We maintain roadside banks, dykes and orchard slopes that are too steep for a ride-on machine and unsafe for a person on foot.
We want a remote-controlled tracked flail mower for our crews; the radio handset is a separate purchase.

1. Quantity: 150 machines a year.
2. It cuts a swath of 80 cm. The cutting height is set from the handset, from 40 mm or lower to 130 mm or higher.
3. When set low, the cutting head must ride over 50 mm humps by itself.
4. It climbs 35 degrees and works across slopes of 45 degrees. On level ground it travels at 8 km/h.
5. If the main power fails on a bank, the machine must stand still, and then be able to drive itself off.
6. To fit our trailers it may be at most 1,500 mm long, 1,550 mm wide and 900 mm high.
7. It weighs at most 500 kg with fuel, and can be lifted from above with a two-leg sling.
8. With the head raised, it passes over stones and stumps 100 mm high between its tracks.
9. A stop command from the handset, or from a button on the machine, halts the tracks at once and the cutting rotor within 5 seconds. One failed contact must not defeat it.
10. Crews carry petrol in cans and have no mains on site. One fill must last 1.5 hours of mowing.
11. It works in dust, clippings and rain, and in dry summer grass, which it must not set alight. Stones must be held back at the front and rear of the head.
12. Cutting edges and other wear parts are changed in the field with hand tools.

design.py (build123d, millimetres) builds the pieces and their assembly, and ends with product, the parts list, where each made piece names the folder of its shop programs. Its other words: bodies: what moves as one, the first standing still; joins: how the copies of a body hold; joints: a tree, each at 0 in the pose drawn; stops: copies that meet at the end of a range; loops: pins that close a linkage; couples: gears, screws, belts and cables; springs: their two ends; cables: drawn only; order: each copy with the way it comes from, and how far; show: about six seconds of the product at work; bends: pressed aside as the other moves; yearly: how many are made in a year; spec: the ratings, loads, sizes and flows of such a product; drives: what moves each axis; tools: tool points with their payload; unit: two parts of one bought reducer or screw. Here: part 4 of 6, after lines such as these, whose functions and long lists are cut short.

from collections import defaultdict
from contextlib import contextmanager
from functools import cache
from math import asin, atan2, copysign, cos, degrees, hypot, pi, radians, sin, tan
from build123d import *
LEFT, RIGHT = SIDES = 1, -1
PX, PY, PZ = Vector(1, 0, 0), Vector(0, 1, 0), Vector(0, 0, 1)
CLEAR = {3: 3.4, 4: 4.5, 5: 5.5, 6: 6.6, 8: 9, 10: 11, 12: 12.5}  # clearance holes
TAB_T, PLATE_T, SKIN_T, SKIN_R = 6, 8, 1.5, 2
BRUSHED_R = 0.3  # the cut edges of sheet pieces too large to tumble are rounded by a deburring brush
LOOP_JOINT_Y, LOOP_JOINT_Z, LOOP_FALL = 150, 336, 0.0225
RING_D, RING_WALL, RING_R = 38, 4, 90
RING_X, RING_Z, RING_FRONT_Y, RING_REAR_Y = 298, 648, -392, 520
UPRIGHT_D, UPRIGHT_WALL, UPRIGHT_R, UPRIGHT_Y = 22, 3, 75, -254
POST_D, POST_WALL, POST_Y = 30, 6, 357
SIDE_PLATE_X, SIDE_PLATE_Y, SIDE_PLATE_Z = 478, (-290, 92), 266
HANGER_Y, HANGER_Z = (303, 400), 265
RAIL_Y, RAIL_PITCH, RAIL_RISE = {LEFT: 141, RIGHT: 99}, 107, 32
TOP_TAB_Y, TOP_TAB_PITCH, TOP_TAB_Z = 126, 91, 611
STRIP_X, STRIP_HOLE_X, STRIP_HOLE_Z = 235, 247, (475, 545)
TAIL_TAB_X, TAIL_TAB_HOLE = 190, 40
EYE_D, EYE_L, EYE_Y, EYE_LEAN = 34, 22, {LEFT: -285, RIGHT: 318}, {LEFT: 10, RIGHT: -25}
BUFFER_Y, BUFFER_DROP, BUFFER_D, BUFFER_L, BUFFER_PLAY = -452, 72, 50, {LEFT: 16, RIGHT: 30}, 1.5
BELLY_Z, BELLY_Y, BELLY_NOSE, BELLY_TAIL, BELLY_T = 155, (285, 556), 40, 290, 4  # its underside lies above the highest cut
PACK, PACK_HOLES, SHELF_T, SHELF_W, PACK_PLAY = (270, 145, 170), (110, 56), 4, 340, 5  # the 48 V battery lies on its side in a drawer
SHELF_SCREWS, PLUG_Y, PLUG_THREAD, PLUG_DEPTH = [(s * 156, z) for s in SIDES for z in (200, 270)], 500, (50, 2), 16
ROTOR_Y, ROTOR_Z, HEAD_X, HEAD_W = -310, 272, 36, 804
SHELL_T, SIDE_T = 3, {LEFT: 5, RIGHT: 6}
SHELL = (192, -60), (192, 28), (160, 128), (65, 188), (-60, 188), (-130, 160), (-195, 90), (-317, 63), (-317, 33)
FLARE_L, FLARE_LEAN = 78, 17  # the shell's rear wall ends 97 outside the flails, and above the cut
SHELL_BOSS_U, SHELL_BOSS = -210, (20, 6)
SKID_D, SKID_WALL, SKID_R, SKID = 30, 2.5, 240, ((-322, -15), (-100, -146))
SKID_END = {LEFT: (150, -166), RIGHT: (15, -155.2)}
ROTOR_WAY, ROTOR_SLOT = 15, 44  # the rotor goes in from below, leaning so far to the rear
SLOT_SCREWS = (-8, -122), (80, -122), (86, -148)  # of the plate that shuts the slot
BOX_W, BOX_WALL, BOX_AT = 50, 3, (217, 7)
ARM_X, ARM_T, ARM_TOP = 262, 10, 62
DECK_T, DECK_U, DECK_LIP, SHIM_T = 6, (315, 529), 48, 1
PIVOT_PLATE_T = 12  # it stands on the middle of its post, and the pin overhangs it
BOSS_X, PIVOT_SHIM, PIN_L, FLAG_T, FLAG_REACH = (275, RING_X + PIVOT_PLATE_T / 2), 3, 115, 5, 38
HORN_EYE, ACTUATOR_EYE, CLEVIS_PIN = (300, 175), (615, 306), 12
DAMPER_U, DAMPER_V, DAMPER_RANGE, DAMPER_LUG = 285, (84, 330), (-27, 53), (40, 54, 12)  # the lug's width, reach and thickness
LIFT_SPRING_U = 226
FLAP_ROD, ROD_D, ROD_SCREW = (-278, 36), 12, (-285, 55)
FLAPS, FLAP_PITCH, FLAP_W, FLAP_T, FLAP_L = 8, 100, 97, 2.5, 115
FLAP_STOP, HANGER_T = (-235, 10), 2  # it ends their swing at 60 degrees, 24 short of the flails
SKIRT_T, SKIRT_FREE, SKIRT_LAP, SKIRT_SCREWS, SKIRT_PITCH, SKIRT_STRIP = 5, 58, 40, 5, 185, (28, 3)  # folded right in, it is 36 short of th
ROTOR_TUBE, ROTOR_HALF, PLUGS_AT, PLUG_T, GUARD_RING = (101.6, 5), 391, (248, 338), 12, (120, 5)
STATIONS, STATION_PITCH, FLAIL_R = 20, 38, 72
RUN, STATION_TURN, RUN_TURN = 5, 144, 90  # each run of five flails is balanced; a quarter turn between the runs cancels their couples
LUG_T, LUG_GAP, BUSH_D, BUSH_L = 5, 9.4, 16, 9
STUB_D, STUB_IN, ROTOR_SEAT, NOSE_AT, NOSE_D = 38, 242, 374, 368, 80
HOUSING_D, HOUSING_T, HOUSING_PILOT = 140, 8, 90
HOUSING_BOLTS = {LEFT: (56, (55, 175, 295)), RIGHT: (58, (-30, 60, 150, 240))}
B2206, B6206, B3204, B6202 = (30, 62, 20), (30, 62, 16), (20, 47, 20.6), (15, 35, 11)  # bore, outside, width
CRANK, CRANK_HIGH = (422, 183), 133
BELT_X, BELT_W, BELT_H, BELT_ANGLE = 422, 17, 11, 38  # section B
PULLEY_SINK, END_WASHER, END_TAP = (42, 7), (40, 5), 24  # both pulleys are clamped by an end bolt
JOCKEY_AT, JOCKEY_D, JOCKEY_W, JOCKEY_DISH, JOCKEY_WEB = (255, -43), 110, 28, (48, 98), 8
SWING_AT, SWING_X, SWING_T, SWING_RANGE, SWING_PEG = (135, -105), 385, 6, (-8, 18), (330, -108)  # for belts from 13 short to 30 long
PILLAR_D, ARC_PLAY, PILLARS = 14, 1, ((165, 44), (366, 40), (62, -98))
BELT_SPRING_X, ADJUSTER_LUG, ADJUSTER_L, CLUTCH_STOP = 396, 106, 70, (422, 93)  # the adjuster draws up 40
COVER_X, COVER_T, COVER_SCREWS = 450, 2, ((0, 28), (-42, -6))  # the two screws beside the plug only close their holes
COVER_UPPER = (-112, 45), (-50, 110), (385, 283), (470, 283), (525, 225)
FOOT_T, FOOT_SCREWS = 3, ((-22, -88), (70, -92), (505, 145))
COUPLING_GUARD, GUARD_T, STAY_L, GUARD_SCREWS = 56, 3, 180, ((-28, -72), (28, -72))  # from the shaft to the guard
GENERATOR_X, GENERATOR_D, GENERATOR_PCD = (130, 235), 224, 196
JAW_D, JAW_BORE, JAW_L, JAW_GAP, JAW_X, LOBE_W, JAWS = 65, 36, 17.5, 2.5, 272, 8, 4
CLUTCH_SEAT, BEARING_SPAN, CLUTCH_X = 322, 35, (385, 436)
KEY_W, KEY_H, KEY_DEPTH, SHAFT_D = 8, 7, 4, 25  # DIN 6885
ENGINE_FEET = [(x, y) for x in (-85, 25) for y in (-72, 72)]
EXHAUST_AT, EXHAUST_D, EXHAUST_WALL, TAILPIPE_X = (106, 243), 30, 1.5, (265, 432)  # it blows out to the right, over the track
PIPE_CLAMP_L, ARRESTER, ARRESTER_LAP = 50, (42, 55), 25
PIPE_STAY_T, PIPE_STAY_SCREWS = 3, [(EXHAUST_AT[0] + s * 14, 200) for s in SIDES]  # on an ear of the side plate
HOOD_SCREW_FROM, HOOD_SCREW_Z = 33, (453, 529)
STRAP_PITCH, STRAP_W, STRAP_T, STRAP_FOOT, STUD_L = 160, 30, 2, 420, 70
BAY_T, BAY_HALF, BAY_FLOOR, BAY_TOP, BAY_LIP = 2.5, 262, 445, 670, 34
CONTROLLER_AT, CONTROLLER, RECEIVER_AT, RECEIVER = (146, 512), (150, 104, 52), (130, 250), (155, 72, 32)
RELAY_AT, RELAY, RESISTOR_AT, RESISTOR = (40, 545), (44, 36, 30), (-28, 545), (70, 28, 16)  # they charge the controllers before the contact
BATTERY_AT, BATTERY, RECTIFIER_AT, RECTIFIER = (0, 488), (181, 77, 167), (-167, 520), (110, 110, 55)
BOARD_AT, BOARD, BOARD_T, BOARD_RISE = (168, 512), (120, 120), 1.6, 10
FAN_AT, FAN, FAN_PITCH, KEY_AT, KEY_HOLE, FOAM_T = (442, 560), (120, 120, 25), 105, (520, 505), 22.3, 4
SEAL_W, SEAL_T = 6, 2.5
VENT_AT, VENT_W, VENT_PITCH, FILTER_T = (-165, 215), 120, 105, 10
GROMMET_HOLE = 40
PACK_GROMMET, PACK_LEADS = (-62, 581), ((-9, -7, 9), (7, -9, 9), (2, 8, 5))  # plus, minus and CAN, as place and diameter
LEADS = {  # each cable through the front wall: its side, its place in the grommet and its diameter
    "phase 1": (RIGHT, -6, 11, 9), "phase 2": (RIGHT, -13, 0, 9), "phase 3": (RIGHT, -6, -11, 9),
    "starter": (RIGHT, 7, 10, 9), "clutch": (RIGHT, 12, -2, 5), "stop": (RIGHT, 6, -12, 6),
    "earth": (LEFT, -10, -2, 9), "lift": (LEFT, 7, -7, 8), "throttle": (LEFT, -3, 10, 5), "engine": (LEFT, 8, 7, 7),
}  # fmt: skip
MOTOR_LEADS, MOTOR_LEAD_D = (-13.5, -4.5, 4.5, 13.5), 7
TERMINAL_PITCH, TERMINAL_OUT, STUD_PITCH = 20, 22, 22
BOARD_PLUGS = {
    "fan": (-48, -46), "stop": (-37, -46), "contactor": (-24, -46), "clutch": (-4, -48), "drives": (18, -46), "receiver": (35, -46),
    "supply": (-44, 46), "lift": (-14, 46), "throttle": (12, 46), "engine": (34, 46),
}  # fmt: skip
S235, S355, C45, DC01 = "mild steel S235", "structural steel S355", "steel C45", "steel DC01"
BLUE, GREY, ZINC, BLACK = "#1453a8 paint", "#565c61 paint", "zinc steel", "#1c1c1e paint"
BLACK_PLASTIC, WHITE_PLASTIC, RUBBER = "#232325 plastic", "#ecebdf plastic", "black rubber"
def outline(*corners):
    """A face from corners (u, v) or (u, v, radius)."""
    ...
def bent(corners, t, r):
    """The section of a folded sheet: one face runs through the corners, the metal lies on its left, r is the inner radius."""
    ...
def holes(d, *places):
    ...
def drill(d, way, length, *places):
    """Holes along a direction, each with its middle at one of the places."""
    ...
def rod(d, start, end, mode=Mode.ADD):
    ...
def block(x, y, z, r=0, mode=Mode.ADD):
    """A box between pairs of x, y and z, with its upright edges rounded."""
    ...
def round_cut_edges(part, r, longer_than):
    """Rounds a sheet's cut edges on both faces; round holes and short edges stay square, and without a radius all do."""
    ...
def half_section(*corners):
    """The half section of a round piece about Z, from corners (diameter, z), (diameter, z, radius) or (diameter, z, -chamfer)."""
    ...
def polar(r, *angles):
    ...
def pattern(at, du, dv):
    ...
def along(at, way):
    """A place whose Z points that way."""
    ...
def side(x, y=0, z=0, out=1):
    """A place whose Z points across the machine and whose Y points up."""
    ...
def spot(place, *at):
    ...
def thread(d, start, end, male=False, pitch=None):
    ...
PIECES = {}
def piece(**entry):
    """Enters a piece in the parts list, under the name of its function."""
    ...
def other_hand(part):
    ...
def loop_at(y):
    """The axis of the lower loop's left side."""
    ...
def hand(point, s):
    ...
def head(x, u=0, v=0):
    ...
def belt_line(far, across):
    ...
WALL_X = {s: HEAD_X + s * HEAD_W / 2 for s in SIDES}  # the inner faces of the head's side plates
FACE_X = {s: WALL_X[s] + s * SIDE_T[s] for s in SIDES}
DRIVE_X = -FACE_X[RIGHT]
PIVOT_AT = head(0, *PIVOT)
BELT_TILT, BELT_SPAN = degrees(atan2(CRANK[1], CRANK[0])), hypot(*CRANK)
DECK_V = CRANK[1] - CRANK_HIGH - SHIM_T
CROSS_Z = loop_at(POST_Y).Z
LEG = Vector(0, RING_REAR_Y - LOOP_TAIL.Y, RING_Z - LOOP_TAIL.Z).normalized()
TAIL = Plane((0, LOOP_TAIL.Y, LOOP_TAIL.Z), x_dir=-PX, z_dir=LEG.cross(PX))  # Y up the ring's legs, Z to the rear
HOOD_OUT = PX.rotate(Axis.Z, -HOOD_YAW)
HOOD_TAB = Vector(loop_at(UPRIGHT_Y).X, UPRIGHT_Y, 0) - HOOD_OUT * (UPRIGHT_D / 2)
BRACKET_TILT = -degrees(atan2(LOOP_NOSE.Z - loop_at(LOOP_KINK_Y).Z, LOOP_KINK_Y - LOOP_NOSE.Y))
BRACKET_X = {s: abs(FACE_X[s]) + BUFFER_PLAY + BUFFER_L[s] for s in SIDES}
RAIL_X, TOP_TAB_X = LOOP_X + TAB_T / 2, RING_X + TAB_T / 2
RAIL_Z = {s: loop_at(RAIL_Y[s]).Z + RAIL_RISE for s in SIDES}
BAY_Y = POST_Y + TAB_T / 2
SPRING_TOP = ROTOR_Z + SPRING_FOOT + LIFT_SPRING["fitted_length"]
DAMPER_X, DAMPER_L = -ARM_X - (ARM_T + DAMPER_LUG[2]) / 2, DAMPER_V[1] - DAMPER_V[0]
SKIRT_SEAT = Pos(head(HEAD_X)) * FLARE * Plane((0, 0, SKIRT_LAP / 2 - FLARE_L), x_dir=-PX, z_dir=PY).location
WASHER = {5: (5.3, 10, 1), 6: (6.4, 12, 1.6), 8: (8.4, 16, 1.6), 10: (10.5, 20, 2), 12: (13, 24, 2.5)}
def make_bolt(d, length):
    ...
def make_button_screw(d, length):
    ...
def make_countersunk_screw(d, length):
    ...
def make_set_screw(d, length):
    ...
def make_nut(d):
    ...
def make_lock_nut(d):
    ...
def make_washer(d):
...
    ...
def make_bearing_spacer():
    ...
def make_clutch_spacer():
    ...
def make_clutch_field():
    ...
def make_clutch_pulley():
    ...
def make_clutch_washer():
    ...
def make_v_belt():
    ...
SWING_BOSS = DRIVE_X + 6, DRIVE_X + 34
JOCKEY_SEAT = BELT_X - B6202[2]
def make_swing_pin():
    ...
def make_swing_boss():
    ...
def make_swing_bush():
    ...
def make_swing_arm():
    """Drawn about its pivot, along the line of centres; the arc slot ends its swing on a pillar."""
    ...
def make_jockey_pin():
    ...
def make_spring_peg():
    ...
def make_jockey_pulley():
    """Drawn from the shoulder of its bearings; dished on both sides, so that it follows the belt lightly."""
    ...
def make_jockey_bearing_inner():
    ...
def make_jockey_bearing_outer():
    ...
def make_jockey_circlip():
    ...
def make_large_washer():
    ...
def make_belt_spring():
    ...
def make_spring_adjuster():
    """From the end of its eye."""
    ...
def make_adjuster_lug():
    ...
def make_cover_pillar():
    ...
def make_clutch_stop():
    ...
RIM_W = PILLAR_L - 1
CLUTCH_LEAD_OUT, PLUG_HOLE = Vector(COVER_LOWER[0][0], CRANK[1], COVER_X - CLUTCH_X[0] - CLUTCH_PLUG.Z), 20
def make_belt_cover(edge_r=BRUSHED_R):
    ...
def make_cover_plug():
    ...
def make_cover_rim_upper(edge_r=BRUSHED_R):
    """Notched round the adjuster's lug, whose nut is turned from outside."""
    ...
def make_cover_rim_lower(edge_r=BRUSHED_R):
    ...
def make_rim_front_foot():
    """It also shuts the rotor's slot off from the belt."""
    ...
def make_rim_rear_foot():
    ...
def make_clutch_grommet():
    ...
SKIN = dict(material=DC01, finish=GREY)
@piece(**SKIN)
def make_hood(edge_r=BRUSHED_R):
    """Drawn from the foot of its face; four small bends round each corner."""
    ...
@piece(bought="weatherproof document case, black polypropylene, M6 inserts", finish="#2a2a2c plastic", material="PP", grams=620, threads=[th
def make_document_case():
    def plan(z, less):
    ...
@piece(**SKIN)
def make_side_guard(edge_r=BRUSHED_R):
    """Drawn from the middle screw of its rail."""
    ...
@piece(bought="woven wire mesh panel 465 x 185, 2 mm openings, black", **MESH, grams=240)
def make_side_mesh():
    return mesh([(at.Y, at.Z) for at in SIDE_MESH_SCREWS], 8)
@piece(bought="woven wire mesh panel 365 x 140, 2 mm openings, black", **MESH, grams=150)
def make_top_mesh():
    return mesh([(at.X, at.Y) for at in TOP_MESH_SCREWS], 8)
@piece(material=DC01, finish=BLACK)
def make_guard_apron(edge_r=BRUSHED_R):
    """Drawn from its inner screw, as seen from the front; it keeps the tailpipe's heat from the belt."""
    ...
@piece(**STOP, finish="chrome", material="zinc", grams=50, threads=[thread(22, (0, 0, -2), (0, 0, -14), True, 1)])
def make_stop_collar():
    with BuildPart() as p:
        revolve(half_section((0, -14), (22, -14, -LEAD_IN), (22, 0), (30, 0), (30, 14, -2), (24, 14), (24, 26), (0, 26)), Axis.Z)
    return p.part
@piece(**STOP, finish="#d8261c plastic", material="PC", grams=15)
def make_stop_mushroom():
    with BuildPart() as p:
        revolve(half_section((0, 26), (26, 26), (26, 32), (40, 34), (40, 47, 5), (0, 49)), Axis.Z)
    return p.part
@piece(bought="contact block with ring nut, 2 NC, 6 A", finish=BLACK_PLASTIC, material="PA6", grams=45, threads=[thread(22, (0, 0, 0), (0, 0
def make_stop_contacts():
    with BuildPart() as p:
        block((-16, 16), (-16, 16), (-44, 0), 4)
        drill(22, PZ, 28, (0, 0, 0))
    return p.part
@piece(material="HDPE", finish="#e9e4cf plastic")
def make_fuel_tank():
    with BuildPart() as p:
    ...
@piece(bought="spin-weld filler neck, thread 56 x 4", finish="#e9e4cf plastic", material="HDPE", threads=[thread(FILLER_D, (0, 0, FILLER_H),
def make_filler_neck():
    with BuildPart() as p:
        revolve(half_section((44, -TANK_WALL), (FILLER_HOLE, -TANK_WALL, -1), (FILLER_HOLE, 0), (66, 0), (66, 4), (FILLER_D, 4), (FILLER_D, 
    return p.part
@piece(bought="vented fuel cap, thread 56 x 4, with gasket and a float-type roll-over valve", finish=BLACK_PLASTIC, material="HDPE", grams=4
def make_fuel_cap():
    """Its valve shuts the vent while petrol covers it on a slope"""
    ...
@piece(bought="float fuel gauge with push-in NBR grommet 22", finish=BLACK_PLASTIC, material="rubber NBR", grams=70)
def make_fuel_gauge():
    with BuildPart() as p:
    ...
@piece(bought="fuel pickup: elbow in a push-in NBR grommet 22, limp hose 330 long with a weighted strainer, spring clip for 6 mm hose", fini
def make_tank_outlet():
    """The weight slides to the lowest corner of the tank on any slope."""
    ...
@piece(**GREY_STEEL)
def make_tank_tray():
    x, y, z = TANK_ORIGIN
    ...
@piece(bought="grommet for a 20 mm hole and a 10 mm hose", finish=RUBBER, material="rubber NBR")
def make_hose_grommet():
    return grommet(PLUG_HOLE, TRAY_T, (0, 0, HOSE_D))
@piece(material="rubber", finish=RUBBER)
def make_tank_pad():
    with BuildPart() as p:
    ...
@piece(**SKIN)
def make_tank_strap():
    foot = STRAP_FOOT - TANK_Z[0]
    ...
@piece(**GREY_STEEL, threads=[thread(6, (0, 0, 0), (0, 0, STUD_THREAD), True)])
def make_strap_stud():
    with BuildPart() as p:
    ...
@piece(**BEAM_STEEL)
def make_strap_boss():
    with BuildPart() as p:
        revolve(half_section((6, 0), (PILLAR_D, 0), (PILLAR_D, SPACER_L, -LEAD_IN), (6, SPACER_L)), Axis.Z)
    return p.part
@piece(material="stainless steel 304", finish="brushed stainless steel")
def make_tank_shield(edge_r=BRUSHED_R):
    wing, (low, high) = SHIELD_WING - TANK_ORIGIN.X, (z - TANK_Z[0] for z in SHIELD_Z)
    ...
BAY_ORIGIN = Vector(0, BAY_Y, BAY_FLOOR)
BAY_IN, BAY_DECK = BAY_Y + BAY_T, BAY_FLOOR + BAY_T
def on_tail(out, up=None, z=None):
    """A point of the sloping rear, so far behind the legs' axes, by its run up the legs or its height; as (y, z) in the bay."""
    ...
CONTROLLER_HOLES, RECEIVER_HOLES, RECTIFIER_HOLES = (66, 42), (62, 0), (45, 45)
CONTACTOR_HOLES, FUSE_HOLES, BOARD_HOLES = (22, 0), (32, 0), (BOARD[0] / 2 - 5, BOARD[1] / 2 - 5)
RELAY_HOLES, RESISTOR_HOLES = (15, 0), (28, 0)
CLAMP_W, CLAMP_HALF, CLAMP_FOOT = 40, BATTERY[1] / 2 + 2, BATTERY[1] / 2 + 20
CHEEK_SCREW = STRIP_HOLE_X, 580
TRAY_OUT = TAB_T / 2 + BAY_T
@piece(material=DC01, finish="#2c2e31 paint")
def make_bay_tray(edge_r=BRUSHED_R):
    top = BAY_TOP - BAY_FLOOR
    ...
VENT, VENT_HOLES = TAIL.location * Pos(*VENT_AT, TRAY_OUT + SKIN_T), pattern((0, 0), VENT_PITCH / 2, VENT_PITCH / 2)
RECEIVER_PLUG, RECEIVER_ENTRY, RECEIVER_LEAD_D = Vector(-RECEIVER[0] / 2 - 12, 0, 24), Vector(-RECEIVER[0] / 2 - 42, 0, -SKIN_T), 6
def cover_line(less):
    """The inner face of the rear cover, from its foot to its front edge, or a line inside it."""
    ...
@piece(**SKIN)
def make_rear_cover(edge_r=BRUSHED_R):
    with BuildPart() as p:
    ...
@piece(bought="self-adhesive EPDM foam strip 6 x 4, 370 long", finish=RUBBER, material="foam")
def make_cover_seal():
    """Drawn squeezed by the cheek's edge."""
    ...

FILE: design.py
def bay_cheek():
    """Its flanges lie along the whole wall and floor; their corner reliefs are shut with sealant."""
    x, flange = BAY_HALF + 2, STRIP_HOLE_X - 11
    _, low_knee, high_knee, (_, top) = cover_line(SEAL_T)
    root, toe = BAY_T + 4, on_tail(TRAY_OUT - SEAL_T, z=BAY_DECK + 4)
    with BuildPart() as p:
        with BuildSketch(Plane.YZ.offset(x)):
            add(outline((root, root), toe, low_knee, high_knee, (root, top)))
        extrude(amount=-SKIN_T)
        for start, length in ((Plane.XY.offset(root), top - BAY_T - root), (Plane.XZ.offset(-root), root - toe[0])):
            with BuildSketch(start):
                add(bent([(flange, BAY_T), (x, BAY_T), (x, root)], SKIN_T, SKIN_R))
            extrude(amount=length)
        drill(CLEAR[6], PY, 10, *((STRIP_HOLE_X, BAY_T, z - BAY_FLOOR) for z in STRIP_HOLE_Z))
        drill(CLEAR[5], PZ, 10, (CHEEK_SCREW[0], CHEEK_SCREW[1] - BAY_Y, BAY_T))
    return p.part


KEY_SWITCH, FAN_SEAT = Vector(BAY_HALF + 2, *KEY_AT), Vector(SKIN_T - BAY_HALF - 2, *FAN_AT)
FAN_HOLES = pattern((0, 0), FAN_PITCH / 2, FAN_PITCH / 2)


@piece(**SKIN)
def make_bay_cheek_left(edge_r=BRUSHED_R):
    with BuildPart() as p:
        add(bay_cheek())
        drill(KEY_HOLE, PX, 4 * SKIN_T, KEY_SWITCH - BAY_ORIGIN)  # IEC 60947-5-1, size D22
        round_cut_edges(p.part, edge_r, longer_than=4 * SKIN_T)
    return p.part


@piece(**SKIN)
def make_bay_cheek_right(edge_r=BRUSHED_R):
    with BuildPart() as p:
        add(other_hand(bay_cheek()))
        with BuildSketch(Plane.YZ.shift_origin(Vector(0, *FAN_AT) - BAY_ORIGIN).offset(FAN_SEAT.X)):
            Circle(FAN[0] / 2 - 2)
            with Locations(*FAN_HOLES):
                Circle(CLEAR[4] / 2)
        extrude(amount=-SKIN_T, mode=Mode.SUBTRACT)
        round_cut_edges(p.part, edge_r, longer_than=4 * SKIN_T)
    return p.part


@piece(bought="axial fan 120 x 120 x 25, 12 V 9 W, IP68", finish=BLACK_PLASTIC, material="PBT-GF30", grams=220)
def make_bay_fan():
    with BuildPart() as p:
        with BuildSketch():
            RectangleRounded(*FAN[:2], 4)
            holes(FAN[0] - 4, (0, 0))
            holes(CLEAR[4], *FAN_HOLES)
            Circle(22)
            with PolarLocations(40, 4, start_angle=45):
                Rectangle(40, 4)
        extrude(amount=FAN[2])
    return p.part


def louvred_filter(width, screws):
    """Slats that shed rain, in front of a mat; the mat is drawn solid."""
    half, slats = width / 2 - 9, int(width / 12)
    with BuildPart() as p:
        block((-width / 2, width / 2), (-width / 2, width / 2), (0, FILTER_T), 4)
        with BuildSketch(Plane.YZ):
            for k in range(slats):
                low = 4 - half + k * (2 * half - 4) / slats
                add(outline((low - 4, FILTER_T), (low, 3), (low + 7, 3), (low + 3, FILTER_T)))
        extrude(amount=half, both=True, mode=Mode.SUBTRACT)
        drill(CLEAR[4], PZ, 3 * FILTER_T, *screws)
    return p.part


@piece(bought="louvred fan filter 120 x 120, IP54", finish=BLACK_PLASTIC, material="ABS", grams=70)
def make_inlet_filter():
    return louvred_filter(FAN[0], FAN_HOLES)


@piece(bought="louvred outlet filter 120 x 120, IP54", finish=GREY, material="ABS", grams=70)
def make_outlet_filter():
    return louvred_filter(VENT_W, VENT_HOLES)


KEY_THREAD, KEY_BODY = ((0, 0, -2), (0, 0, -12)), 36


@piece(bought="key switch 12 V 30 A, off and on, D22", finish="chrome", material="zinc", grams=70, threads=[thread(22, *KEY_THREAD, True, 1)])
def make_key_switch():
    with BuildPart() as p:
        revolve(half_section((0, -KEY_BODY), (20, -KEY_BODY), (20, -12), (22, -12), (22, 0), (28, 0), (28, 5, -1), (0, 5)), Axis.Z)
        block((-1.2, 1.2), (-9, 9), (5, 24))
    return p.part


@piece(bought="panel nut M22 x 1", finish="chrome", material="brass C360", threads=[thread(22, (0, 0, 0), (0, 0, 4), False, 1)])
def make_panel_nut():
    with BuildPart() as p:
        with BuildSketch():
            RegularPolygon(13.5, 6, major_radius=False)
            holes(22, (0, 0))
        extrude(amount=4)
    return p.part


def inserts(holes_at, depth=10):
    return [thread(5, (u, v, 0), (u, v, depth)) for u, v in pattern((0, 0), *holes_at)]


def unit_case(size, holes_at, fins=0):
    """A unit that stands on z = 0, with M5 inserts in its base."""
    w, h, deep = size
    with BuildPart() as p:
        block((-w / 2, w / 2), (-h / 2, h / 2), (0, deep - 12 * bool(fins)), 5)
        for k in range(fins):
            x = (k + 0.5) * (w - 16) / fins + 8 - w / 2
            block((x - 1.5, x + 1.5), (-h / 2 + 4, h / 2 - 4), (deep - 12, deep))
        drill(5, PZ, 20, *pattern((0, 0), *holes_at))
    return p.part


@piece(bought="brushless motor controller 48 V 150 A peak, CAN, Hall inputs and brake output", finish="black anodised aluminium", material="aluminium", grams=1500, threads=inserts(CONTROLLER_HOLES))
def make_motor_controller():
    with BuildPart() as p:
        add(unit_case(CONTROLLER, CONTROLLER_HOLES, 12))
        for k in range(-3, 4):  # plus, minus, three phases, two keyed plugs
            rod(14, *((k * TERMINAL_PITCH, CONTROLLER[1] / 2 + up, TERMINAL_OUT) for up in (0, 8)))
    return p.part


@piece(bought="radio receiver 12 V, CAN, two stop channels, built-in aerial, IP67", finish=BLACK_PLASTIC, material="PA6-GF30", grams=600, threads=inserts(RECEIVER_HOLES))
def make_radio_receiver():
    with BuildPart() as p:
        add(unit_case(RECEIVER, RECEIVER_HOLES))
        rod(14, RECEIVER_PLUG, RECEIVER_PLUG + PX * 14)  # a sealed, keyed plug
    return p.part


RECTIFIER_TERMINALS = [Vector(x, y, RECTIFIER[2] + 6) for x, y in ((-41, 4), (-47, -18), (-41, -40), (35, -35), (10, -35), (35, 0))]  # three phases, plus, minus, CAN
RECTIFIER_PACK = [Vector(RECTIFIER[0] / 2 + 6, y, z) for y, z in ((46, 36), (30, 48), (46, 20))]  # the battery's plus, minus and CAN


@piece(bought="active three-phase rectifier 48 V 120 A, four-quadrant, CAN, with battery terminals", finish="aluminium", material="aluminium", grams=1300, threads=inserts(RECTIFIER_HOLES))
def make_rectifier():
    with BuildPart() as p:
        add(unit_case(RECTIFIER, RECTIFIER_HOLES, 9))
        for at in RECTIFIER_TERMINALS:
            rod(14, at - PZ * 20, at)
        for at in RECTIFIER_PACK:
            rod(12, at - PX * 10, at)
    return p.part


PACK_SOCKET = Vector(PACK_GROMMET[0], PACK[1] / 2, BELLY_Y[1] - PLUG_Y)
PLUG_OUTLETS = [Vector(x, 34, z) for (x, _, _), z in zip(PACK_LEADS, (34, 34, 20))]
PACK_THREADS = [thread(6, (x, y, 0), (x, y, 14)) for x, y in pattern((0, 0), *PACK_HOLES)] + [thread(PLUG_THREAD[0], PACK_SOCKET, PACK_SOCKET - PY * PLUG_DEPTH, pitch=PLUG_THREAD[1])]


@piece(
    bought="LiFePO4 battery 51.2 V 20 Ah, IP67, 100 A, 200 A for 10 s, charge 40 A, with a sunk touch-proof socket, fuse, precharge, thermistors and protection on CAN",
    finish=BLACK, material="aluminium", grams=11000, threads=PACK_THREADS,
)  # fmt: skip
def make_buffer_battery():
    w, high, deep = PACK
    with BuildPart() as p:
        block((-w / 2, w / 2), (-high / 2, high / 2), (0, deep))
        fillet(p.edges(), 6)
        drill(PLUG_THREAD[0], PY, 2 * PLUG_DEPTH + 4, PACK_SOCKET)
        drill(6, PZ, 28, *pattern((0, 0), *PACK_HOLES))
    return p.part


@piece(
    bought="keyed angled service plug 2 x 200 A and CAN, IP67, with a coupling ring M50 x 2 and an interlock that opens the battery first",
    finish="#e06a18 plastic", material="PA6-GF30 V0", grams=260, threads=[thread(PLUG_THREAD[0], (0, 0, -PLUG_DEPTH), (0, 0, 0), True, PLUG_THREAD[1])],
)  # fmt: skip
def make_service_plug():
    d = PLUG_THREAD[0]
    with BuildPart() as p:
        revolve(half_section((0, -PLUG_DEPTH), (d, -PLUG_DEPTH, -1), (d, 0), (d + 10, 0), (d + 10, 12, -2), (0, 12)), Axis.Z)
        block((-20, 20), (-20, PLUG_OUTLETS[0].Y), (12, 46), 6)
    return p.part


@piece(bought="main contactor 48 V 200 A, coil 12 V 6 W, with a mirror contact", finish=BLACK_PLASTIC, material="PBT-GF30", grams=450, threads=inserts(CONTACTOR_HOLES))
def make_contactor():
    with BuildPart() as p:
        add(unit_case((60, 44, 12), CONTACTOR_HOLES))
        rod(42, (0, 0, 12), (0, 0, 52))
        for s in SIDES:
            rod(8, (0, s * STUD_PITCH / 2, 52), (0, s * STUD_PITCH / 2, 64))
    return p.part


def tags(size, *across):
    """The ends of a small unit's terminals, which stand on its top."""
    return [Vector(x, size[1] / 2 + 6, size[2] / 2) for x in across]


RELAY_TAGS, RESISTOR_TAGS = tags(RELAY, -12, 0, 12), tags(RESISTOR, -20, 20)  # the relay's coil plug, then its contacts


def tagged_case(size, holes_at, ends):
    with BuildPart() as p:
        add(unit_case(size, holes_at))
        for at in ends:
            rod(7, at - PY * 8, at)
    return p.part


@piece(bought="precharge relay 60 V DC 10 A with a 5 A fuse, coil 12 V 1 W", finish=BLACK_PLASTIC, material="PBT-GF30", grams=70, threads=inserts(RELAY_HOLES))
def make_precharge_relay():
    return tagged_case(RELAY, RELAY_HOLES, RELAY_TAGS)


@piece(bought="aluminium-housed resistor 22 ohm 50 W", finish="#c9a23a paint", material="aluminium", grams=60, threads=inserts(RESISTOR_HOLES))
def make_precharge_resistor():
    return tagged_case(RESISTOR, RESISTOR_HOLES, RESISTOR_TAGS)


@piece(bought="fuse holder with strip fuse 58 V 150 A", finish="#b32018 plastic", material="PBT-GF30", grams=120, threads=inserts(FUSE_HOLES))
def make_main_fuse():
    with BuildPart() as p:
        add(unit_case((82, 32, 24), FUSE_HOLES))
        for s in SIDES:
            rod(8, (s * STUD_PITCH, 0, 24), (s * STUD_PITCH, 0, 32))
    return p.part


BATTERY_POSTS = [Vector(s * 72, -20, BATTERY[2] + 10) for s in SIDES]


@piece(bought="sealed lead battery 12 V 18 Ah", finish=BLACK_PLASTIC, material="ABS", grams=5600, threads=[thread(5, at, at - PZ * 9) for at in BATTERY_POSTS])
def make_battery():
    w, deep, high = BATTERY
    with BuildPart() as p:
        block((-w / 2, w / 2), (-deep / 2, deep / 2), (0, high), 3)
        for at in BATTERY_POSTS:
            rod(12, at - PZ * 10, at)
            rod(5, at - PZ * 9, at, Mode.SUBTRACT)
    return p.part


POST_FUSE_T, POST_FUSE_OUT = 2, Vector(28, 10, 9)


@piece(bought="battery post fuse 32 V 25 A on its bar", finish="#b32018 plastic", material="PBT-GF30", grams=40)
def make_post_fuse():
    with BuildPart() as p:
        block((-8, 38), (-8, 8), (0, POST_FUSE_T), 3)
        block((18, 38), (-10, 10), (0, 16), 2)
        drill(CLEAR[5], PZ, 6, (0, 0, 0))
    return p.part


@piece(bought="self-adhesive EPDM foam strip 40 x 6, 70 long", finish=RUBBER, material="foam")
def make_battery_pad():
    """Drawn squeezed by a third."""
    with BuildPart() as p:
        block((-CLAMP_W / 2, CLAMP_W / 2), (-35, 35), (0, FOAM_T))
    return p.part


@piece(material=S235, finish=ZINC)
def make_battery_clamp():
    half, high, foot = CLAMP_HALF, BATTERY[2] + FOAM_T, CLAMP_FOOT + 10
    with BuildPart() as p:
        with BuildSketch(Plane.YZ):
            add(bent([(-foot, 0), (-half, 0), (-half, high), (half, high), (half, 0), (foot, 0)], STRAP_T, STRAP_T))
        extrude(amount=CLAMP_W / 2, both=True)
        drill(CLEAR[5], PZ, 10, *pattern((0, 0), 0, CLAMP_FOOT))
    return p.part


@piece(material=DC01, finish=ZINC)
def make_battery_cradle():
    half = BATTERY[0] / 2 + 2.5
    with BuildPart() as p:
        with BuildSketch(Plane.XZ):
            add(bent([(half, 22), (half, STRAP_T), (-half, STRAP_T), (-half, 22)], STRAP_T, STRAP_T))
        extrude(amount=CLAMP_FOOT + 10, both=True)
        drill(CLEAR[5], PZ, 10, *pattern((0, 0), 0, CLAMP_FOOT))
    return p.part


@piece(material="FR4", finish="green plastic")
def make_control_board():
    with BuildPart() as p:
        with BuildSketch():
            RectangleRounded(*BOARD, 3)
            holes(3.2, *pattern((0, 0), *BOARD_HOLES))
            holes(3, *pattern((BOARD_PLUGS["supply"][0] + 3, BOARD_PLUGS["supply"][1]), 0, 6.2))  # for the supply socket's pegs
        extrude(amount=BOARD_T)
    return p.part


@piece(bought="hexagon spacer M3 x 10, tapped through", finish="brass", material="brass C360", threads=[thread(3, (0, 0, 0), (0, 0, BOARD_RISE))])
def make_board_spacer():
    with BuildPart() as p:
        with BuildSketch():
            RegularPolygon(2.75, 6, major_radius=False)
            holes(3, (0, 0))
        extrude(amount=BOARD_RISE)
    return p.part


GROMMET = dict(finish=RUBBER, material="rubber NBR")  # stands the oil and petrol beside the engine


def wall_grommet(s):
    return grommet(GROMMET_HOLE, BAY_T, *(lead[1:] for lead in LEADS.values() if lead[0] == s))


@piece(bought="membrane cable entry for a 40 mm hole, four cables to 9 mm", **GROMMET)
def make_left_grommet():
    return wall_grommet(LEFT)


@piece(bought="membrane cable entry for a 40 mm hole, six cables to 9 mm", **GROMMET)
def make_right_grommet():
    return wall_grommet(RIGHT)


@piece(bought="membrane cable entry for a 40 mm hole, four cables to 7 mm", **GROMMET)
def make_floor_grommet():
    return grommet(GROMMET_HOLE, BAY_T, *((x, 0, MOTOR_LEAD_D) for x in MOTOR_LEADS))


@piece(bought="membrane cable entry for a 40 mm hole, three cables to 9 mm", **GROMMET)
def make_pack_grommet():
    return grommet(GROMMET_HOLE, BAY_T, *PACK_LEADS)


@piece(bought="membrane grommet for a 20 mm hole in 1.5 mm sheet", **GROMMET)
def make_receiver_grommet():
    return grommet(PLUG_HOLE, SKIN_T, (0, 0, RECEIVER_LEAD_D))


# ---------------------------------------------------------------- where each copy stands, and the order of assembly

PLACES, BODIES, JOINS, JOINTS, STOPS = defaultdict(list), defaultdict(list, frame=[]), [], [], []
ORDER = [[]]


def copies(make, places, on="frame"):
    """Enters copies of a piece on a body, and gives their names."""
    name, names = make if isinstance(make, str) else make.piece, []
    for at in places if isinstance(places, list) else [places]:
        PLACES[name].append(at)
        names.append(f"{name}-{len(PLACES[name])}")
    BODIES[on] += names
    return names


def step(names, way=None, travel=0, **more):
    way = {"from": tuple(Vector(way).normalized()), "travel": travel} if way else {}
    if "path" in more:
        more["path"] = [tuple(move) for move in more["path"]]
    ORDER[-1].append({"put": names, **way, **more})


def put(make, places, way=None, travel=60, on="frame", weld=(), press=(), **more):
    """One step of the assembly. Welds are MIG fillets, made before coating."""
    names = copies(make, places, on)
    step(names, way, travel, **more)
    JOINS.extend([name, mate, how] for name in names for how, mates in (("weld", weld), ("press", press)) for mate in mates)
    return names if isinstance(places, list) else names[0]


@contextmanager
def group(name, way=None, travel=0, **more):
    """What is built aside, and then put in as one."""
    ORDER.append([])
    yield
    steps = ORDER.pop()
    ORDER[-1].append({"group": name, "steps": steps})
    step([f"@{name}"], way, travel, **more)


STANDARD = {
    "Bolt": ("ISO4017", make_bolt), "Button screw": ("ISO7380", make_button_screw), "Set screw": ("ISO4026", make_set_screw),
    "Countersunk screw": ("ISO10642", make_countersunk_screw), "Nut": ("ISO4032", make_nut), "Lock nut": ("ISO10511", make_lock_nut), "Washer": ("ISO7089", make_washer),
}  # fmt: skip

def standard(kind, *size):
    name = f"{kind} M" + "x".join(map(str, size))
    PIECES[name] = {"bought": f"{STANDARD[kind][0]} M" + "x".join(map(str, size)), "finish": ZINC}
    return name


def way_out(way, run, then):
    return {"path": [way * run, *then]} if then else {"way": way, "travel": run}


def nuts(points, way, d, on="frame", washer=True, kind="Lock nut", run=25, then=()):
    """Washers and nuts on the faces at these points, which look that way."""
    way, under = Vector(way), WASHER[d][2] if washer else 0
    if washer:
        put(standard("Washer", d), [along(p, way) for p in points], on=on, **way_out(way, run, then))
    return put(standard(kind, d), [along(p + way * under, way) for p in points], on=on, **way_out(way, run, then))


def screws(points, way, d, length, on="frame", grip=0, washer=True, kind="Bolt", then=()):
    """Screws whose heads bear at these points and look that way; with a grip, lock nuts on the far side.
    Those in tapped holes have a locking patch (DIN 267-28). M10 screws are class 10.9, the others 8.8."""
    way, under = Vector(way), WASHER[d][2] if washer else 0
    if washer:
        put(standard("Washer", d), [along(p, way) for p in points], on=on, **way_out(way, 10, then))
    names = put(standard(kind, d, length), [along(p + way * under, way) for p in points], on=on, **way_out(way, length + 2, then))
    if grip:
        nuts([p - way * grip for p in points], -way, d, on, False, run=length - under - grip + 1, then=then)
    return names


def shoulder_pin(make, length, at, way, on="frame"):
    """Its lock nut tightens on the shoulder, and leaves free what it passes through."""
    name = put(make, along(at, way), way, length + SHOULDER_TAIL + 2, on)
    nuts([at - way * length], -way, SHOULDER_THREAD, on, run=SHOULDER_TAIL + 1)
    return name


def joint(name, on, moves, at, axis=PX, kind="hinge", **more):
    JOINTS.append({"name": name, "type": kind, "on": on, "moves": moves, "at": tuple(at), "axis": tuple(axis), **more})


def bearing(inner, outer, place, shaft, housing, way, travel):
    rings = copies(inner, place, shaft) + copies(outer, place, housing)
    step(rings, way, travel)
    return rings


def outward(x, u=0, v=0):
    """A place on the right side of the head, so far from the middle, with Z outward."""
    return side(*head(-x, u, v), RIGHT)


def on_belt_line(x, far=0, across=0):
    """Likewise with Z inward and X along the line of centres."""
    return side(*head(-x, *belt_line(far, across))) * Rot(0, 0, BELT_TILT)


NAME = {LEFT: "left", RIGHT: "right"}
COPY = {}  # the copies that joints, couples and drives name


def build_cage():
    rear = put(make_rear_bow, Pos(LOOP_ORIGIN))
    cross = put(make_cross_tube, Pos(0, POST_Y, CROSS_Z), (0, -1, LOOP_FALL), 300, weld=[rear])
    bow = put(make_front_bow, Pos(LOOP_ORIGIN), -PY, 100, weld=[rear])
    posts = {s: put(make_rear_post, Pos(s * RING_X, POST_Y, CROSS_Z), PZ, 400, weld=[cross]) for s in SIDES}
    ring = put(make_upper_ring, Pos(0, 0, RING_Z), LEG + PZ, 400, weld=[rear, *posts.values()])
    put(make_top_hoop, Pos(0, POST_Y, RING_Z), PZ, 100, weld=[ring])
    uprights = {LEFT: (make_front_upright_left, make_rear_upright_left), RIGHT: (make_front_upright_right, make_rear_upright_right)}
    for s in SIDES:
        out, low = PX * s, lambda x, t: min(s * x, s * (x + t))
        upright = put(uprights[s][0], Pos(hand(loop_at(UPRIGHT_Y), s)), out + PZ, 300, weld=[bow, ring])
        put(uprights[s][1], Pos(hand(loop_at(POST_Y), s)), out + PZ, 300, weld=[rear, ring])
        put(make_cage_side_plate, side(low(SIDE_PLATE_X, PLATE_T), 0, SIDE_PLATE_Z), -PZ, 100, weld=[bow])
        put(make_drive_hanger, side(low(SIDE_PLATE_X, PLATE_T), 0, HANGER_Z), -PZ, 100, weld=[rear])
        put(make_cover_rail, side(low(RAIL_X, -TAB_T), RAIL_Y[s], RAIL_Z[s]), PZ, 400, weld=[bow, rear])
        put(make_top_tab, side(low(TOP_TAB_X, -TAB_T), TOP_TAB_Y, TOP_TAB_Z), out, 250, weld=[ring])
        tab = Plane(hand(HOOD_TAB, s) + PZ * HOOD_SCREW_Z[0], x_dir=hand(PZ.cross(HOOD_OUT), s), z_dir=hand(HOOD_OUT, s) * s)
        put(make_hood_tab, tab.offset(-TAB_T * (s > 0)).location, path=[tab.x_dir * -40, PZ * 300], weld=[upright])
        turned = Rot(0, 0, 90 - 90 * s)
        strip = put(make_post_strip, Pos(s * (RING_X - POST_D / 2), POST_Y, STRIP_HOLE_Z[0]) * turned * Rot(90, 0, 0), path=[out * -20, PY * 400], weld=[posts[s]])
        gusset = put(make_corner_gusset, Pos(s * (RING_X - RING_D / 2), POST_Y - TAB_T / 2, RING_Z) * Rot(0, 90 - 90 * s, 0), path=[(0, -40, 0), (0, 0, 200)], weld=[ring])
        put(make_tail_tab, TAIL.location * Pos(s * TAIL_TAB_X, 0, 0), TAIL.z_dir, 100, weld=[rear])
        plate = put(make_pivot_plate, side(low(BOSS_X[1], -PIVOT_PLATE_T), PIVOT_AT.Y, PIVOT_AT.Z), out, 300, weld=[posts[s]])
        put(make_pivot_boss, side(s * BOSS_X[0], PIVOT_AT.Y, PIVOT_AT.Z, s), out, 300, weld=[plate])
        put(make_lifting_eye, eye_place(s) * Pos(0, 0, -EYE_L / 2), PZ, 150, weld=[ring])
        put(make_buffer_bracket_left if s == LEFT else make_buffer_bracket_right, buffer_place(s), -PZ, 150, weld=[bow])
        if s == LEFT:
            put(make_actuator_lug, side(*head(ARM_X, *ACTUATOR_EYE)), path=[(0, -150, 0), (-60, 0, 0), (0, 0, 250)], weld=[strip, gusset])
            COPY["spring hanger"] = put(make_spring_hanger, Pos(ARM_X, ROTOR_Y + LIFT_SPRING_U, SPRING_TOP), -PZ, 400, weld=[ring])
        else:
            put(make_damper_lug, side(*head(DAMPER_X, DAMPER_U, DAMPER_V[1])), PZ, 100, weld=[ring])


def eye_place(s):
    """The middle of a lifting eye on the ring, with Z along its pin."""
    return Pos(s * RING_X, EYE_Y[s], RING_Z) * Rot(0, EYE_LEAN[s], 0) * Pos(0, 0, (RING_D + EYE_D) / 2) * Rot(0, -EYE_LEAN[s], 0) * Rot(90, 0, 0)


def buffer_place(s):
    at = loop_at(BUFFER_Y)
    return Pos(s * BRACKET_X[s], at.Y, at.Z) * Rot(BRACKET_TILT, 0, 0) * Pos(0, 0, -BUFFER_DROP) * Rot(0, 0, 90 - 90 * s)


STAY_AT = head(WALL_X[RIGHT] + STAY_W / 2, CRANK[0], DECK_V)
FLAP_GAPS = [HEAD_X + (k - FLAPS / 2) * FLAP_PITCH for k in range(FLAPS + 1)]
HANGER_X = FLAP_GAPS[2:-1:2]


def build_head_frame():
    on = dict(on="head")
    shell = put(make_head_shell, side(*head(WALL_X[RIGHT])), **on)
    box = put(make_head_beam, side(*head(WALL_X[RIGHT], *BOX_AT)), PY, 100, weld=[shell], **on)
    plates = {s: put(make, side(*head(min(WALL_X[s], FACE_X[s]))), PX * s, 50, weld=[shell, box], **on) for s, make in ((LEFT, make_head_side_left), (RIGHT, make_head_side_right))}
    arms = {s: put(make, side(*head(s * ARM_X)), PY + PZ, 400, weld=[box], **on) for s, make in ((LEFT, make_lift_arm_left), (RIGHT, make_lift_arm_right))}
    put(make_arm_lug, side(*head(DAMPER_X, DAMPER_U, DAMPER_V[0])) * Rot(0, 0, 180), PZ, 200, weld=[arms[RIGHT]], **on)
    rear, nose = (head(HEAD_X, *at) for at in SHELL[-3:-1])
    up = PX.cross(rear - nose)
    put(make_shell_boss, along(nose + (rear - nose) * ((ROTOR_Y + SHELL_BOSS_U - nose.Y) / (rear.Y - nose.Y)), up), up, 150, weld=[shell], **on)
    put(make_engine_deck, Pos(head(0, CRANK[0], DECK_V)), PZ, 300, weld=arms.values(), **on)
    put(make_drive_stay, Pos(STAY_AT), PZ, 300, weld=[arms[RIGHT], plates[RIGHT]], **on)
    with group("flap stop", -PZ, 250):
        bar = put(make_flap_stop, side(*head(WALL_X[RIGHT], *FLAP_STOP)), **on)
        hangers = [put(make_rod_hanger, side(*head(x)), PX, HEAD_W, weld=[bar], **on) for x in HANGER_X]
    JOINS.extend([*([bar, plate, "weld"] for plate in plates.values()), *([hanger, shell, "weld"] for hanger in hangers)])
    COPY["pivot tube"] = put(make_pivot_tube, side(*PIVOT_AT), PX, 800, weld=arms.values(), **on)
    for s, make in ((LEFT, make_skid_left), (RIGHT, make_skid_right)):
        x = FACE_X[s] + s * SKID_D / 2
        nose, knee, heel = (head(x, *at) for at in (*SKID, SKID_END[s]))
        skid = put(make, side(*head(x)), PX * s, 50, weld=[plates[s]], **on)
        for end in (nose, heel):
            put(make_skid_cap, along(end, end - knee), PX * s, 60, weld=[skid], **on)
    right = dict(way=-PX, travel=100, weld=[plates[RIGHT]], **on)
    COPY["pillars"] = put(make_cover_pillar, [outward(DRIVE_X, *belt_line(*at)) for at in PILLARS], **right)
    r, angles = HOUSING_BOLTS[RIGHT]
    put(make_housing_stud, [outward(DRIVE_X, *at) for at in polar(r, *angles)], **right)
    put(make_clutch_stop, outward(DRIVE_X, *CLUTCH_STOP), **right)
    put(make_swing_pin, outward(DRIVE_X, *belt_line(*SWING_AT)), **right)
    put(make_adjuster_lug, Plane(spot(on_belt_line(BELT_SPRING_X, SPRING_LINE[0], ADJUSTER_LUG)), x_dir=BELT_WAY, z_dir=BELT_UP).location, **right)


BELT_WAY, BELT_UP = Vector(0, *belt_line(1, 0)), Vector(0, *belt_line(0, 1))
ROTOR = Pos(head(HEAD_X))
FLAIL_PLACES = [ROTOR * Pos((k - (STATIONS - 1) / 2) * STATION_PITCH, 0, 0) * Rot(k * STATION_TURN + k // RUN * RUN_TURN, 0, 0) * Pos(0, 0, FLAIL_R) for k in range(STATIONS)]


def on_rotor(s, far):
    return side(*head(HEAD_X + s * far), s)


def build_rotor():
    on = dict(on="rotor")
    COPY["rotor"] = pipe = put(make_rotor_tube, on_rotor(LEFT, 0), **on)
    for s, make in ((LEFT, make_idle_stub), (RIGHT, make_drive_stub)):
        with group(f"{NAME[s]} stub", PX * s, 170):
            COPY["stub", s] = stub = put(make, on_rotor(s, STUB_IN), **on)
            plugs = [put(make_rotor_plug, on_rotor(s, far), PX * -s, far - STUB_IN + 20, weld=[stub], **on) for far in PLUGS_AT[::-1]]
        JOINS.extend([plug, pipe, "weld"] for plug in plugs)
    for at in FLAIL_PLACES:
        out = spot(at, 0, 0, 1) - spot(at)
        put(make_flail_lug, [at * side(x) for x in (LUG_GAP / 2, -LUG_GAP / 2 - LUG_T)], out, 60, weld=[pipe], **on)
    for s in SIDES:
        put(make_rotor_end_ring, on_rotor(s, ROTOR_HALF - GUARD_RING[1] - 1), PX * s, 100, weld=[pipe], **on)
    for k, at in enumerate(FLAIL_PLACES):
        name, out = f"flail {k + 1}", spot(at, 0, 0, 1) - spot(at)
        with group(name, out, 100):
            put(make_flail_bush, at * side(-BUSH_L / 2), **on)
            for s in SIDES:
                put(make_flail_blade, at * Rot(0, 0, 90 - 90 * s) * Pos(0.2, 0, 0) * BLADE_EYE.location.inverse(), PX * s, 20, name)
        inward = LEFT if 2 * k < STATIONS else RIGHT
        aside = out.cross(PX) * (inward if k % RUN < 2 else 1)
        screws([spot(at, inward * (LUG_GAP / 2 + LUG_T))], PX * inward, 10, 35, "rotor", LUG_GAP + 2 * LUG_T, False, then=[aside * 250])
        joint(name, "rotor", name, spot(at), slack=True)
    with group("idle housing", PX, 60):
        housing = put(make_idle_housing, side(*head(HEAD_X + NOSE_AT)), on="head")
        inner, _ = bearing(make_rotor_bearing_inner, make_rotor_bearing_outer, on_rotor(LEFT, ROTOR_SEAT), "rotor", "head", -PX, 40)
    JOINS.append([inner, COPY["stub", LEFT], "press"])


def fit_trough():
    """The fixed lower half of the belt's guard."""
    with group("belt trough", -PX, 120):
        rim = put(make_cover_rim_lower, side(*head(-DRIVE_X - RIM_W)), on="head")
        for make in (make_rim_front_foot, make_rim_rear_foot):
            put(make, side(*head(-DRIVE_X - FOOT_T)), PX, 20, "head", weld=[rim])
        lead = along(head(CLUTCH_LEAD_OUT.Z - COVER_X, CLUTCH_LEAD_OUT.X - COVER_T, CLUTCH_LEAD_OUT.Y), PY)
        JOINS.append([put(make_clutch_grommet, lead, PY, 20, "head"), rim, "snap"])
    screws([head(-DRIVE_X - FOOT_T, *place) for place in FOOT_SCREWS], -PX, 6, 12, "head")
    put(make_slot_plate, side(*head(-DRIVE_X - FOOT_T)), -PX, 120, "head")
    screws([head(-DRIVE_X - FOOT_T, *place) for place in SLOT_SCREWS], -PX, 6, 10, "head")


def fit_rotor():
    with group("flail rotor", -PZ.rotate(Axis.X, ROTOR_WAY), 400):
        build_rotor()
    r, angles = HOUSING_BOLTS[LEFT]
    screws([head(FACE_X[LEFT], *at) for at in polar(r, *angles)], PX, 8, 16, "head")
    with group("drive housing", -PX, 150):
        housing = put(make_drive_housing, on_rotor(RIGHT, NOSE_AT), on="head")
        inner, _ = bearing(make_rotor_bearing_inner, make_rotor_bearing_outer, on_rotor(RIGHT, ROTOR_SEAT), "rotor", "head", -PX, 60)
        put(make_housing_circlip, on_rotor(RIGHT, ROTOR_CLIP), -PX, 40, "head")
    JOINS.append([inner, COPY["stub", RIGHT], "press"])
    r, angles = HOUSING_BOLTS[RIGHT]
    nuts([head(FACE_X[RIGHT] - HOUSING_T, *at) for at in polar(r, *angles)], -PX, 8, "head")
    put(make_bearing_circlip, on_rotor(RIGHT, ROTOR_CLIP), -PX, 100, "rotor")
    put(make_shaft_seal, on_rotor(RIGHT, ROTOR_CLIP + 12), -PX, 100, "head", press=[housing])
    fit_trough()
    put(make_rotor_key, on_rotor(RIGHT, ROTOR_KEY_AT), path=[PZ * 10, PX * -80], on="rotor")
    COPY["rotor pulley"] = put(make_rotor_pulley, on_rotor(RIGHT, PULLEY_AT) * Rot(0, 0, 90), -PX, 80, "rotor")
    put(make_clutch_washer, on_rotor(RIGHT, WASHER_AT), -PX, 30, "rotor")
    screws([spot(on_rotor(RIGHT, WASHER_AT + END_WASHER[1]))], -PX, 10, 25, "rotor", washer=False)
    joint("rotor", "head", "rotor", head(HEAD_X), -PX)  # against the travel


ENGINE_AT = Pos(head(0, *CRANK))


def fit_engine():
    crank = dict(on="crank")
    put(make_engine_shim, [Pos(head(0, CRANK[0] + y, DECK_V)) for _, y in ENGINE_FEET[:2]], PZ, 300, "head")
    with group("power pack", path=[PX * 28, PZ * 500]):
        fixed = [name for make in (make_crankcase, make_fan_housing, make_air_cleaner, make_carburettor, make_starter, make_silencer) for name in copies(make, ENGINE_AT, "head")]
        COPY["silencer"] = fixed[-1]
        fixed += copies(make_valve_cover, [ENGINE_AT * at * Pos(0, HEAD_SHIFT, HEAD_TOP) for at in CYLINDERS], "head")
        fixed += copies(make_dipstick, ENGINE_AT * Pos(DIPSTICK_AT), "head")
        COPY["engine"] = [fixed[0], *copies(make_crankshaft, ENGINE_AT, "crank")]
        step(fixed + COPY["engine"][1:])
        put(make_throttle_actuator, ENGINE_AT, PX, 60, "head")
        screws([spot(ENGINE_AT, x + 2, y, z) for x, y, z in SERVO_SCREWS], PX, 6, 12, "head")
        at = outward(GENERATOR_X[0], *CRANK)
        generator = copies(make_generator_stator, at, "head") + copies(make_generator_rotor, at, "crank")
        step(generator, -PX, 120)
        screws([spot(at, u, v, GENERATOR_FLANGE) for u, v in GENERATOR_BOLTS], -PX, 8, 30, "head")
        put(make_long_key, outward(HUB_KEY_AT, *CRANK), path=[PZ * 10, PX * -60], **crank)
        hub = outward(JAW_X - HUB_L, *CRANK)
        put(make_coupling_hub, hub, -PX, 50, **crank)
        put(standard("Set screw", 8, 16), hub * along((SHAFT_D / 2 + 16, 0, HUB_L / 2), PX), -PY, 30, **crank)
        put(make_coupling_spider, outward(JAW_X, *CRANK), -PX, 30, **crank)
        put(make_coupling_bell, outward(GENERATOR_X[1], *CRANK), -PX, 80, "head", press=generator[:1])
    # The housing goes through the side plate into the bell, and so lines the engine up before its feet are bolted
    with group("clutch housing", -PX, 140):
        put(make_clutch_housing, outward(CLUTCH_SEAT, *CRANK), on="head")
        first, _ = bearing(make_main_bearing_inner, make_main_bearing_outer, outward(CLUTCH_SEAT, *CRANK), "crank", "head", -PX, 80)
        put(make_bearing_spacer, outward(CLUTCH_SEAT + B6206[2], *CRANK), -PX, 60, **crank)
        second, _ = bearing(make_main_bearing_inner, make_main_bearing_outer, outward(CLUTCH_SEAT + BEARING_SPAN, *CRANK), "crank", "head", -PX, 40)
        put(make_housing_circlip, outward(CLUTCH_CLIP, *CRANK), -PX, 30, "head")
        shaft = put(make_clutch_shaft, outward(SHAFT_FROM, *CRANK), PX, 175, **crank)
    JOINS.extend([ring, shaft, "press"] for ring in (first, second))
    screws([head(FACE_X[RIGHT] - HOUSING_T, CRANK[0] + u, CRANK[1] + v) for u, v in CLUTCH_HOLES], -PX, 6, 14, "head", washer=False)
    under = [head(x, CRANK[0] + y, DECK_V - DECK_T) for x, y in ENGINE_FEET]
    put(make_large_washer, [along(p, -PZ) for p in under], -PZ, 50, "head")
    screws([p - PZ * 2 for p in under], -PZ, 8, 25, "head", washer=False)
    put(make_clutch_spacer, outward(CLUTCH_CLIP, *CRANK), -PX, 100, **crank)
    put(make_long_key, outward(CLUTCH_KEY_AT, *CRANK), path=[PZ * 10, PX * -100], **crank)
    COPY["clutch"] = copies(make_clutch_field, outward(CLUTCH_X[0], *CRANK), "head") + copies(make_clutch_pulley, outward(CLUTCH_X[0], *CRANK), "crank")
    step(COPY["clutch"], -PX, 80)
    put(make_clutch_washer, outward(CLUTCH_X[1], *CRANK), -PX, 30, **crank)
    screws([head(-CLUTCH_X[1] - END_WASHER[1], *CRANK)], -PX, 10, 25, "crank", washer=False)
    put(make_coupling_guard, side(*head(STAY_AT.X, *CRANK)), PZ, 300, "head")
    screws([STAY_AT + Vector(x, u, GUARD_T) for x, u in GUARD_SCREWS], PZ, 6, 12, "head")
    joint("engine", "head", "crank", head(0, *CRANK), -PX)


def fit_belt():
    swing, at = dict(on="belt arm"), lambda x, place: outward(x, *belt_line(*place))
    with group("belt arm", -PX, 100):
        COPY["swing arm"] = arm = put(make_swing_arm, on_belt_line(SWING_X + SWING_T, *SWING_AT), **swing)
        boss = put(make_swing_boss, at(SWING_BOSS[0], SWING_AT), -PX, 50, weld=[arm], **swing)
        pin = put(make_jockey_pin, at(SWING_X + SWING_T, JOCKEY_AT), -PX, 30, weld=[arm], **swing)
        put(make_spring_peg, at(SWING_X + SWING_T, SWING_PEG), -PX, 30, weld=[arm], **swing)
        put(make_swing_bush, at(SWING_BOSS[1], SWING_AT), -PX, 30, press=[boss], **swing)
        put(make_swing_bush, at(SWING_BOSS[0], SWING_AT) * Rot(180, 0, 0), PX, 30, press=[boss], **swing)
        with group("jockey", -PX, 50):
            COPY["jockey"] = put(make_jockey_pulley, at(JOCKEY_SEAT, JOCKEY_AT), on="jockey")
            for k in range(2):
                _, outer = bearing(make_jockey_bearing_inner, make_jockey_bearing_outer, at(JOCKEY_SEAT + k * B6202[2], JOCKEY_AT), "belt arm", "jockey", -PX, 40)
                JOINS.append([outer, COPY["jockey"], "press"])
            put(make_jockey_circlip, at(JOCKEY_SEAT + 2 * B6202[2], JOCKEY_AT), -PX, 20, "jockey")
        put(make_large_washer, at(JOCKEY_SEAT + 2 * B6202[2], JOCKEY_AT), -PX, 20, **swing)
        screws([spot(at(JOCKEY_SEAT + 2 * B6202[2] + 2, JOCKEY_AT))], -PX, 8, 16, "belt arm", washer=False)
    nuts([spot(at(SWING_BOSS[1] + 2.2, SWING_AT))], -PX, 10, "head", run=50)
    COPY["belt"] = put(make_v_belt, on_belt_line(BELT_X), on="head", in_place="wound")  # endless: it is laid over the rims before the jockey presses it
    line = lambda across: spot(on_belt_line(BELT_SPRING_X, SPRING_LINE[0], across))
    put(make_spring_adjuster, Plane(line(ADJUSTER_EYE), x_dir=PX, z_dir=BELT_UP).location, on="head", path=[BELT_UP * -72, PX * -100])
    nuts([line(ADJUSTER_LUG + TAB_T)], BELT_UP, 8, "head", False, run=60)
    COPY["belt spring"] = put(make_belt_spring, Plane(line(SPRING_LINE[1]), x_dir=BELT_WAY, z_dir=BELT_UP).location, -PX, 100, "head")
    COPY["belt spring ends"] = line(SPRING_END), line(SPRING_LINE[1])
    joint("belt arm", "head", "belt arm", spot(at(SWING_X, SWING_AT)), range=SWING_RANGE)
    STOPS.extend({"joint": "belt arm", "at": end, "between": [arm, COPY["pillars"][0]]} for end in SWING_RANGE)
    joint("jockey", "belt arm", "jockey", spot(at(BELT_X, JOCKEY_AT)))


def fit_belt_cover():
    """It lifts out between the uprights, so that belt and clutch are changed with the head in the cage."""
    with group("belt cover", turn={"at": tuple(head(0, *COVER_UPPER[0])), "axis": tuple(PX), "angle": 20}, path=[(0, 190, 190), (0, 0, 450)]):
        lid = put(make_belt_cover, side(*head(-COVER_X - COVER_T)), on="head")
        put(make_cover_rim_upper, side(*head(-COVER_X)), PX, 100, "head", weld=[lid])
        JOINS.append([put(make_cover_plug, outward(COVER_X + COVER_T), -PX, 20, "head"), lid, "snap"])
        screws([head(-COVER_X - COVER_T, *at) for at in COVER_SCREWS], -PX, 5, 10, "head", COVER_T, kind="Button screw")
    screws([spot(outward(COVER_X + COVER_T, *belt_line(*place))) for place in PILLARS], -PX, 6, 16, "head")


def fit_exhaust():
    """It comes off as one, to let the belt's cover out."""
    with group("tailpipe", -PX, 250):
        pipe = put(make_tailpipe, outward(TAILPIPE_X[0], *EXHAUST_AT), on="head")
        put(make_tailpipe_stay, side(*head(-DRIVE_X - PIPE_STAY_T, *EXHAUST_AT)), -PX, 80, "head", weld=[pipe])
        clamp = put(make_pipe_clamp, outward(TAILPIPE_X[0] - PIPE_CLAMP_L / 2, *EXHAUST_AT), PX, 40, "head")
        arrester = put(make_spark_arrester, outward(TAILPIPE_X[1] - ARRESTER_LAP, *EXHAUST_AT), -PX, 40, "head")
    JOINS.extend([[clamp, pipe, "clamp"], [clamp, COPY["silencer"], "clamp"], [arrester, pipe, "clamp"]])
    screws([head(-DRIVE_X - PIPE_STAY_T, *at) for at in PIPE_STAY_SCREWS], -PX, 6, 10, "head")


def fit_flaps():
    for k, x in enumerate(FLAP_GAPS[:-1]):
        name, at = f"flap {k + 1}", head(x + FLAP_PITCH / 2, *FLAP_ROD)
        put(make_flap, side(*at), -PZ, 250, name)
        joint(name, "head", name, at, slack=True)
    put(make_flap_spacer, [side(*head(x - WASHER[12][2] / 2, *FLAP_ROD)) for x in FLAP_GAPS if x not in HANGER_X], -PZ, 250, "head")
    with group("flap rod", -PX, ROD_L + 100):
        pin = put(make_flap_rod, side(*head(FACE_X[RIGHT] - 6, *FLAP_ROD)), on="head")
        put(make_rod_flag, side(*head(FACE_X[RIGHT] - SHELL_T, *FLAP_ROD)) * Rot(0, 0, degrees(atan2(ROD_REACH.Y, ROD_REACH.X))), -PX, 20, "head", weld=[pin])
    screws([head(FACE_X[RIGHT] - SHELL_T, *ROD_SCREW)], -PX, 6, 12, "head")


def fit_skirt():
    at, out, clamped = SKIRT_SEAT, PY.rotate(Axis.X, FLARE_LEAN), SKIRT_T + SKIRT_STRIP[1]
    put(make_rear_skirt, at, out, 100, "head")
    put(make_skirt_strip, at * Pos(0, 0, SKIRT_T), out, 100, "head")
    screws([spot(at, x, 0, clamped) for x in SKIRT_X], out, 6, 20, "head", washer=False)
    nuts([spot(at, x, 0, -SHELL_T) for x in SKIRT_X], -out, 6, "head", False, run=10, then=[PZ * -200])


def fit_damper():
    low, high = (head(DAMPER_X, DAMPER_U, v) for v in DAMPER_V)
    at = Plane(high, x_dir=PX, z_dir=-PZ).location
    parts = copies(make_damper_body, at, "damper") + copies(make_damper_rod, at, "damper rod")
    step(parts, path=[PY * -45, PX * 25, PZ * 400])
    shoulder_pin(make_clevis_pin, CLEVIS_L, high - PX * CLEVIS_L / 2, -PX, "damper")
    shoulder_pin(make_clevis_pin, CLEVIS_L, low + PX * CLEVIS_L / 2, PX, "damper rod")
    joint("damper swing", "frame", "damper", high, range=(-10, 10))
    joint("damper stroke", "damper", "damper rod", low, -PZ, "slide", range=DAMPER_RANGE)
    STOPS.extend({"joint": "damper stroke", "at": end, "between": parts} for end in DAMPER_RANGE)
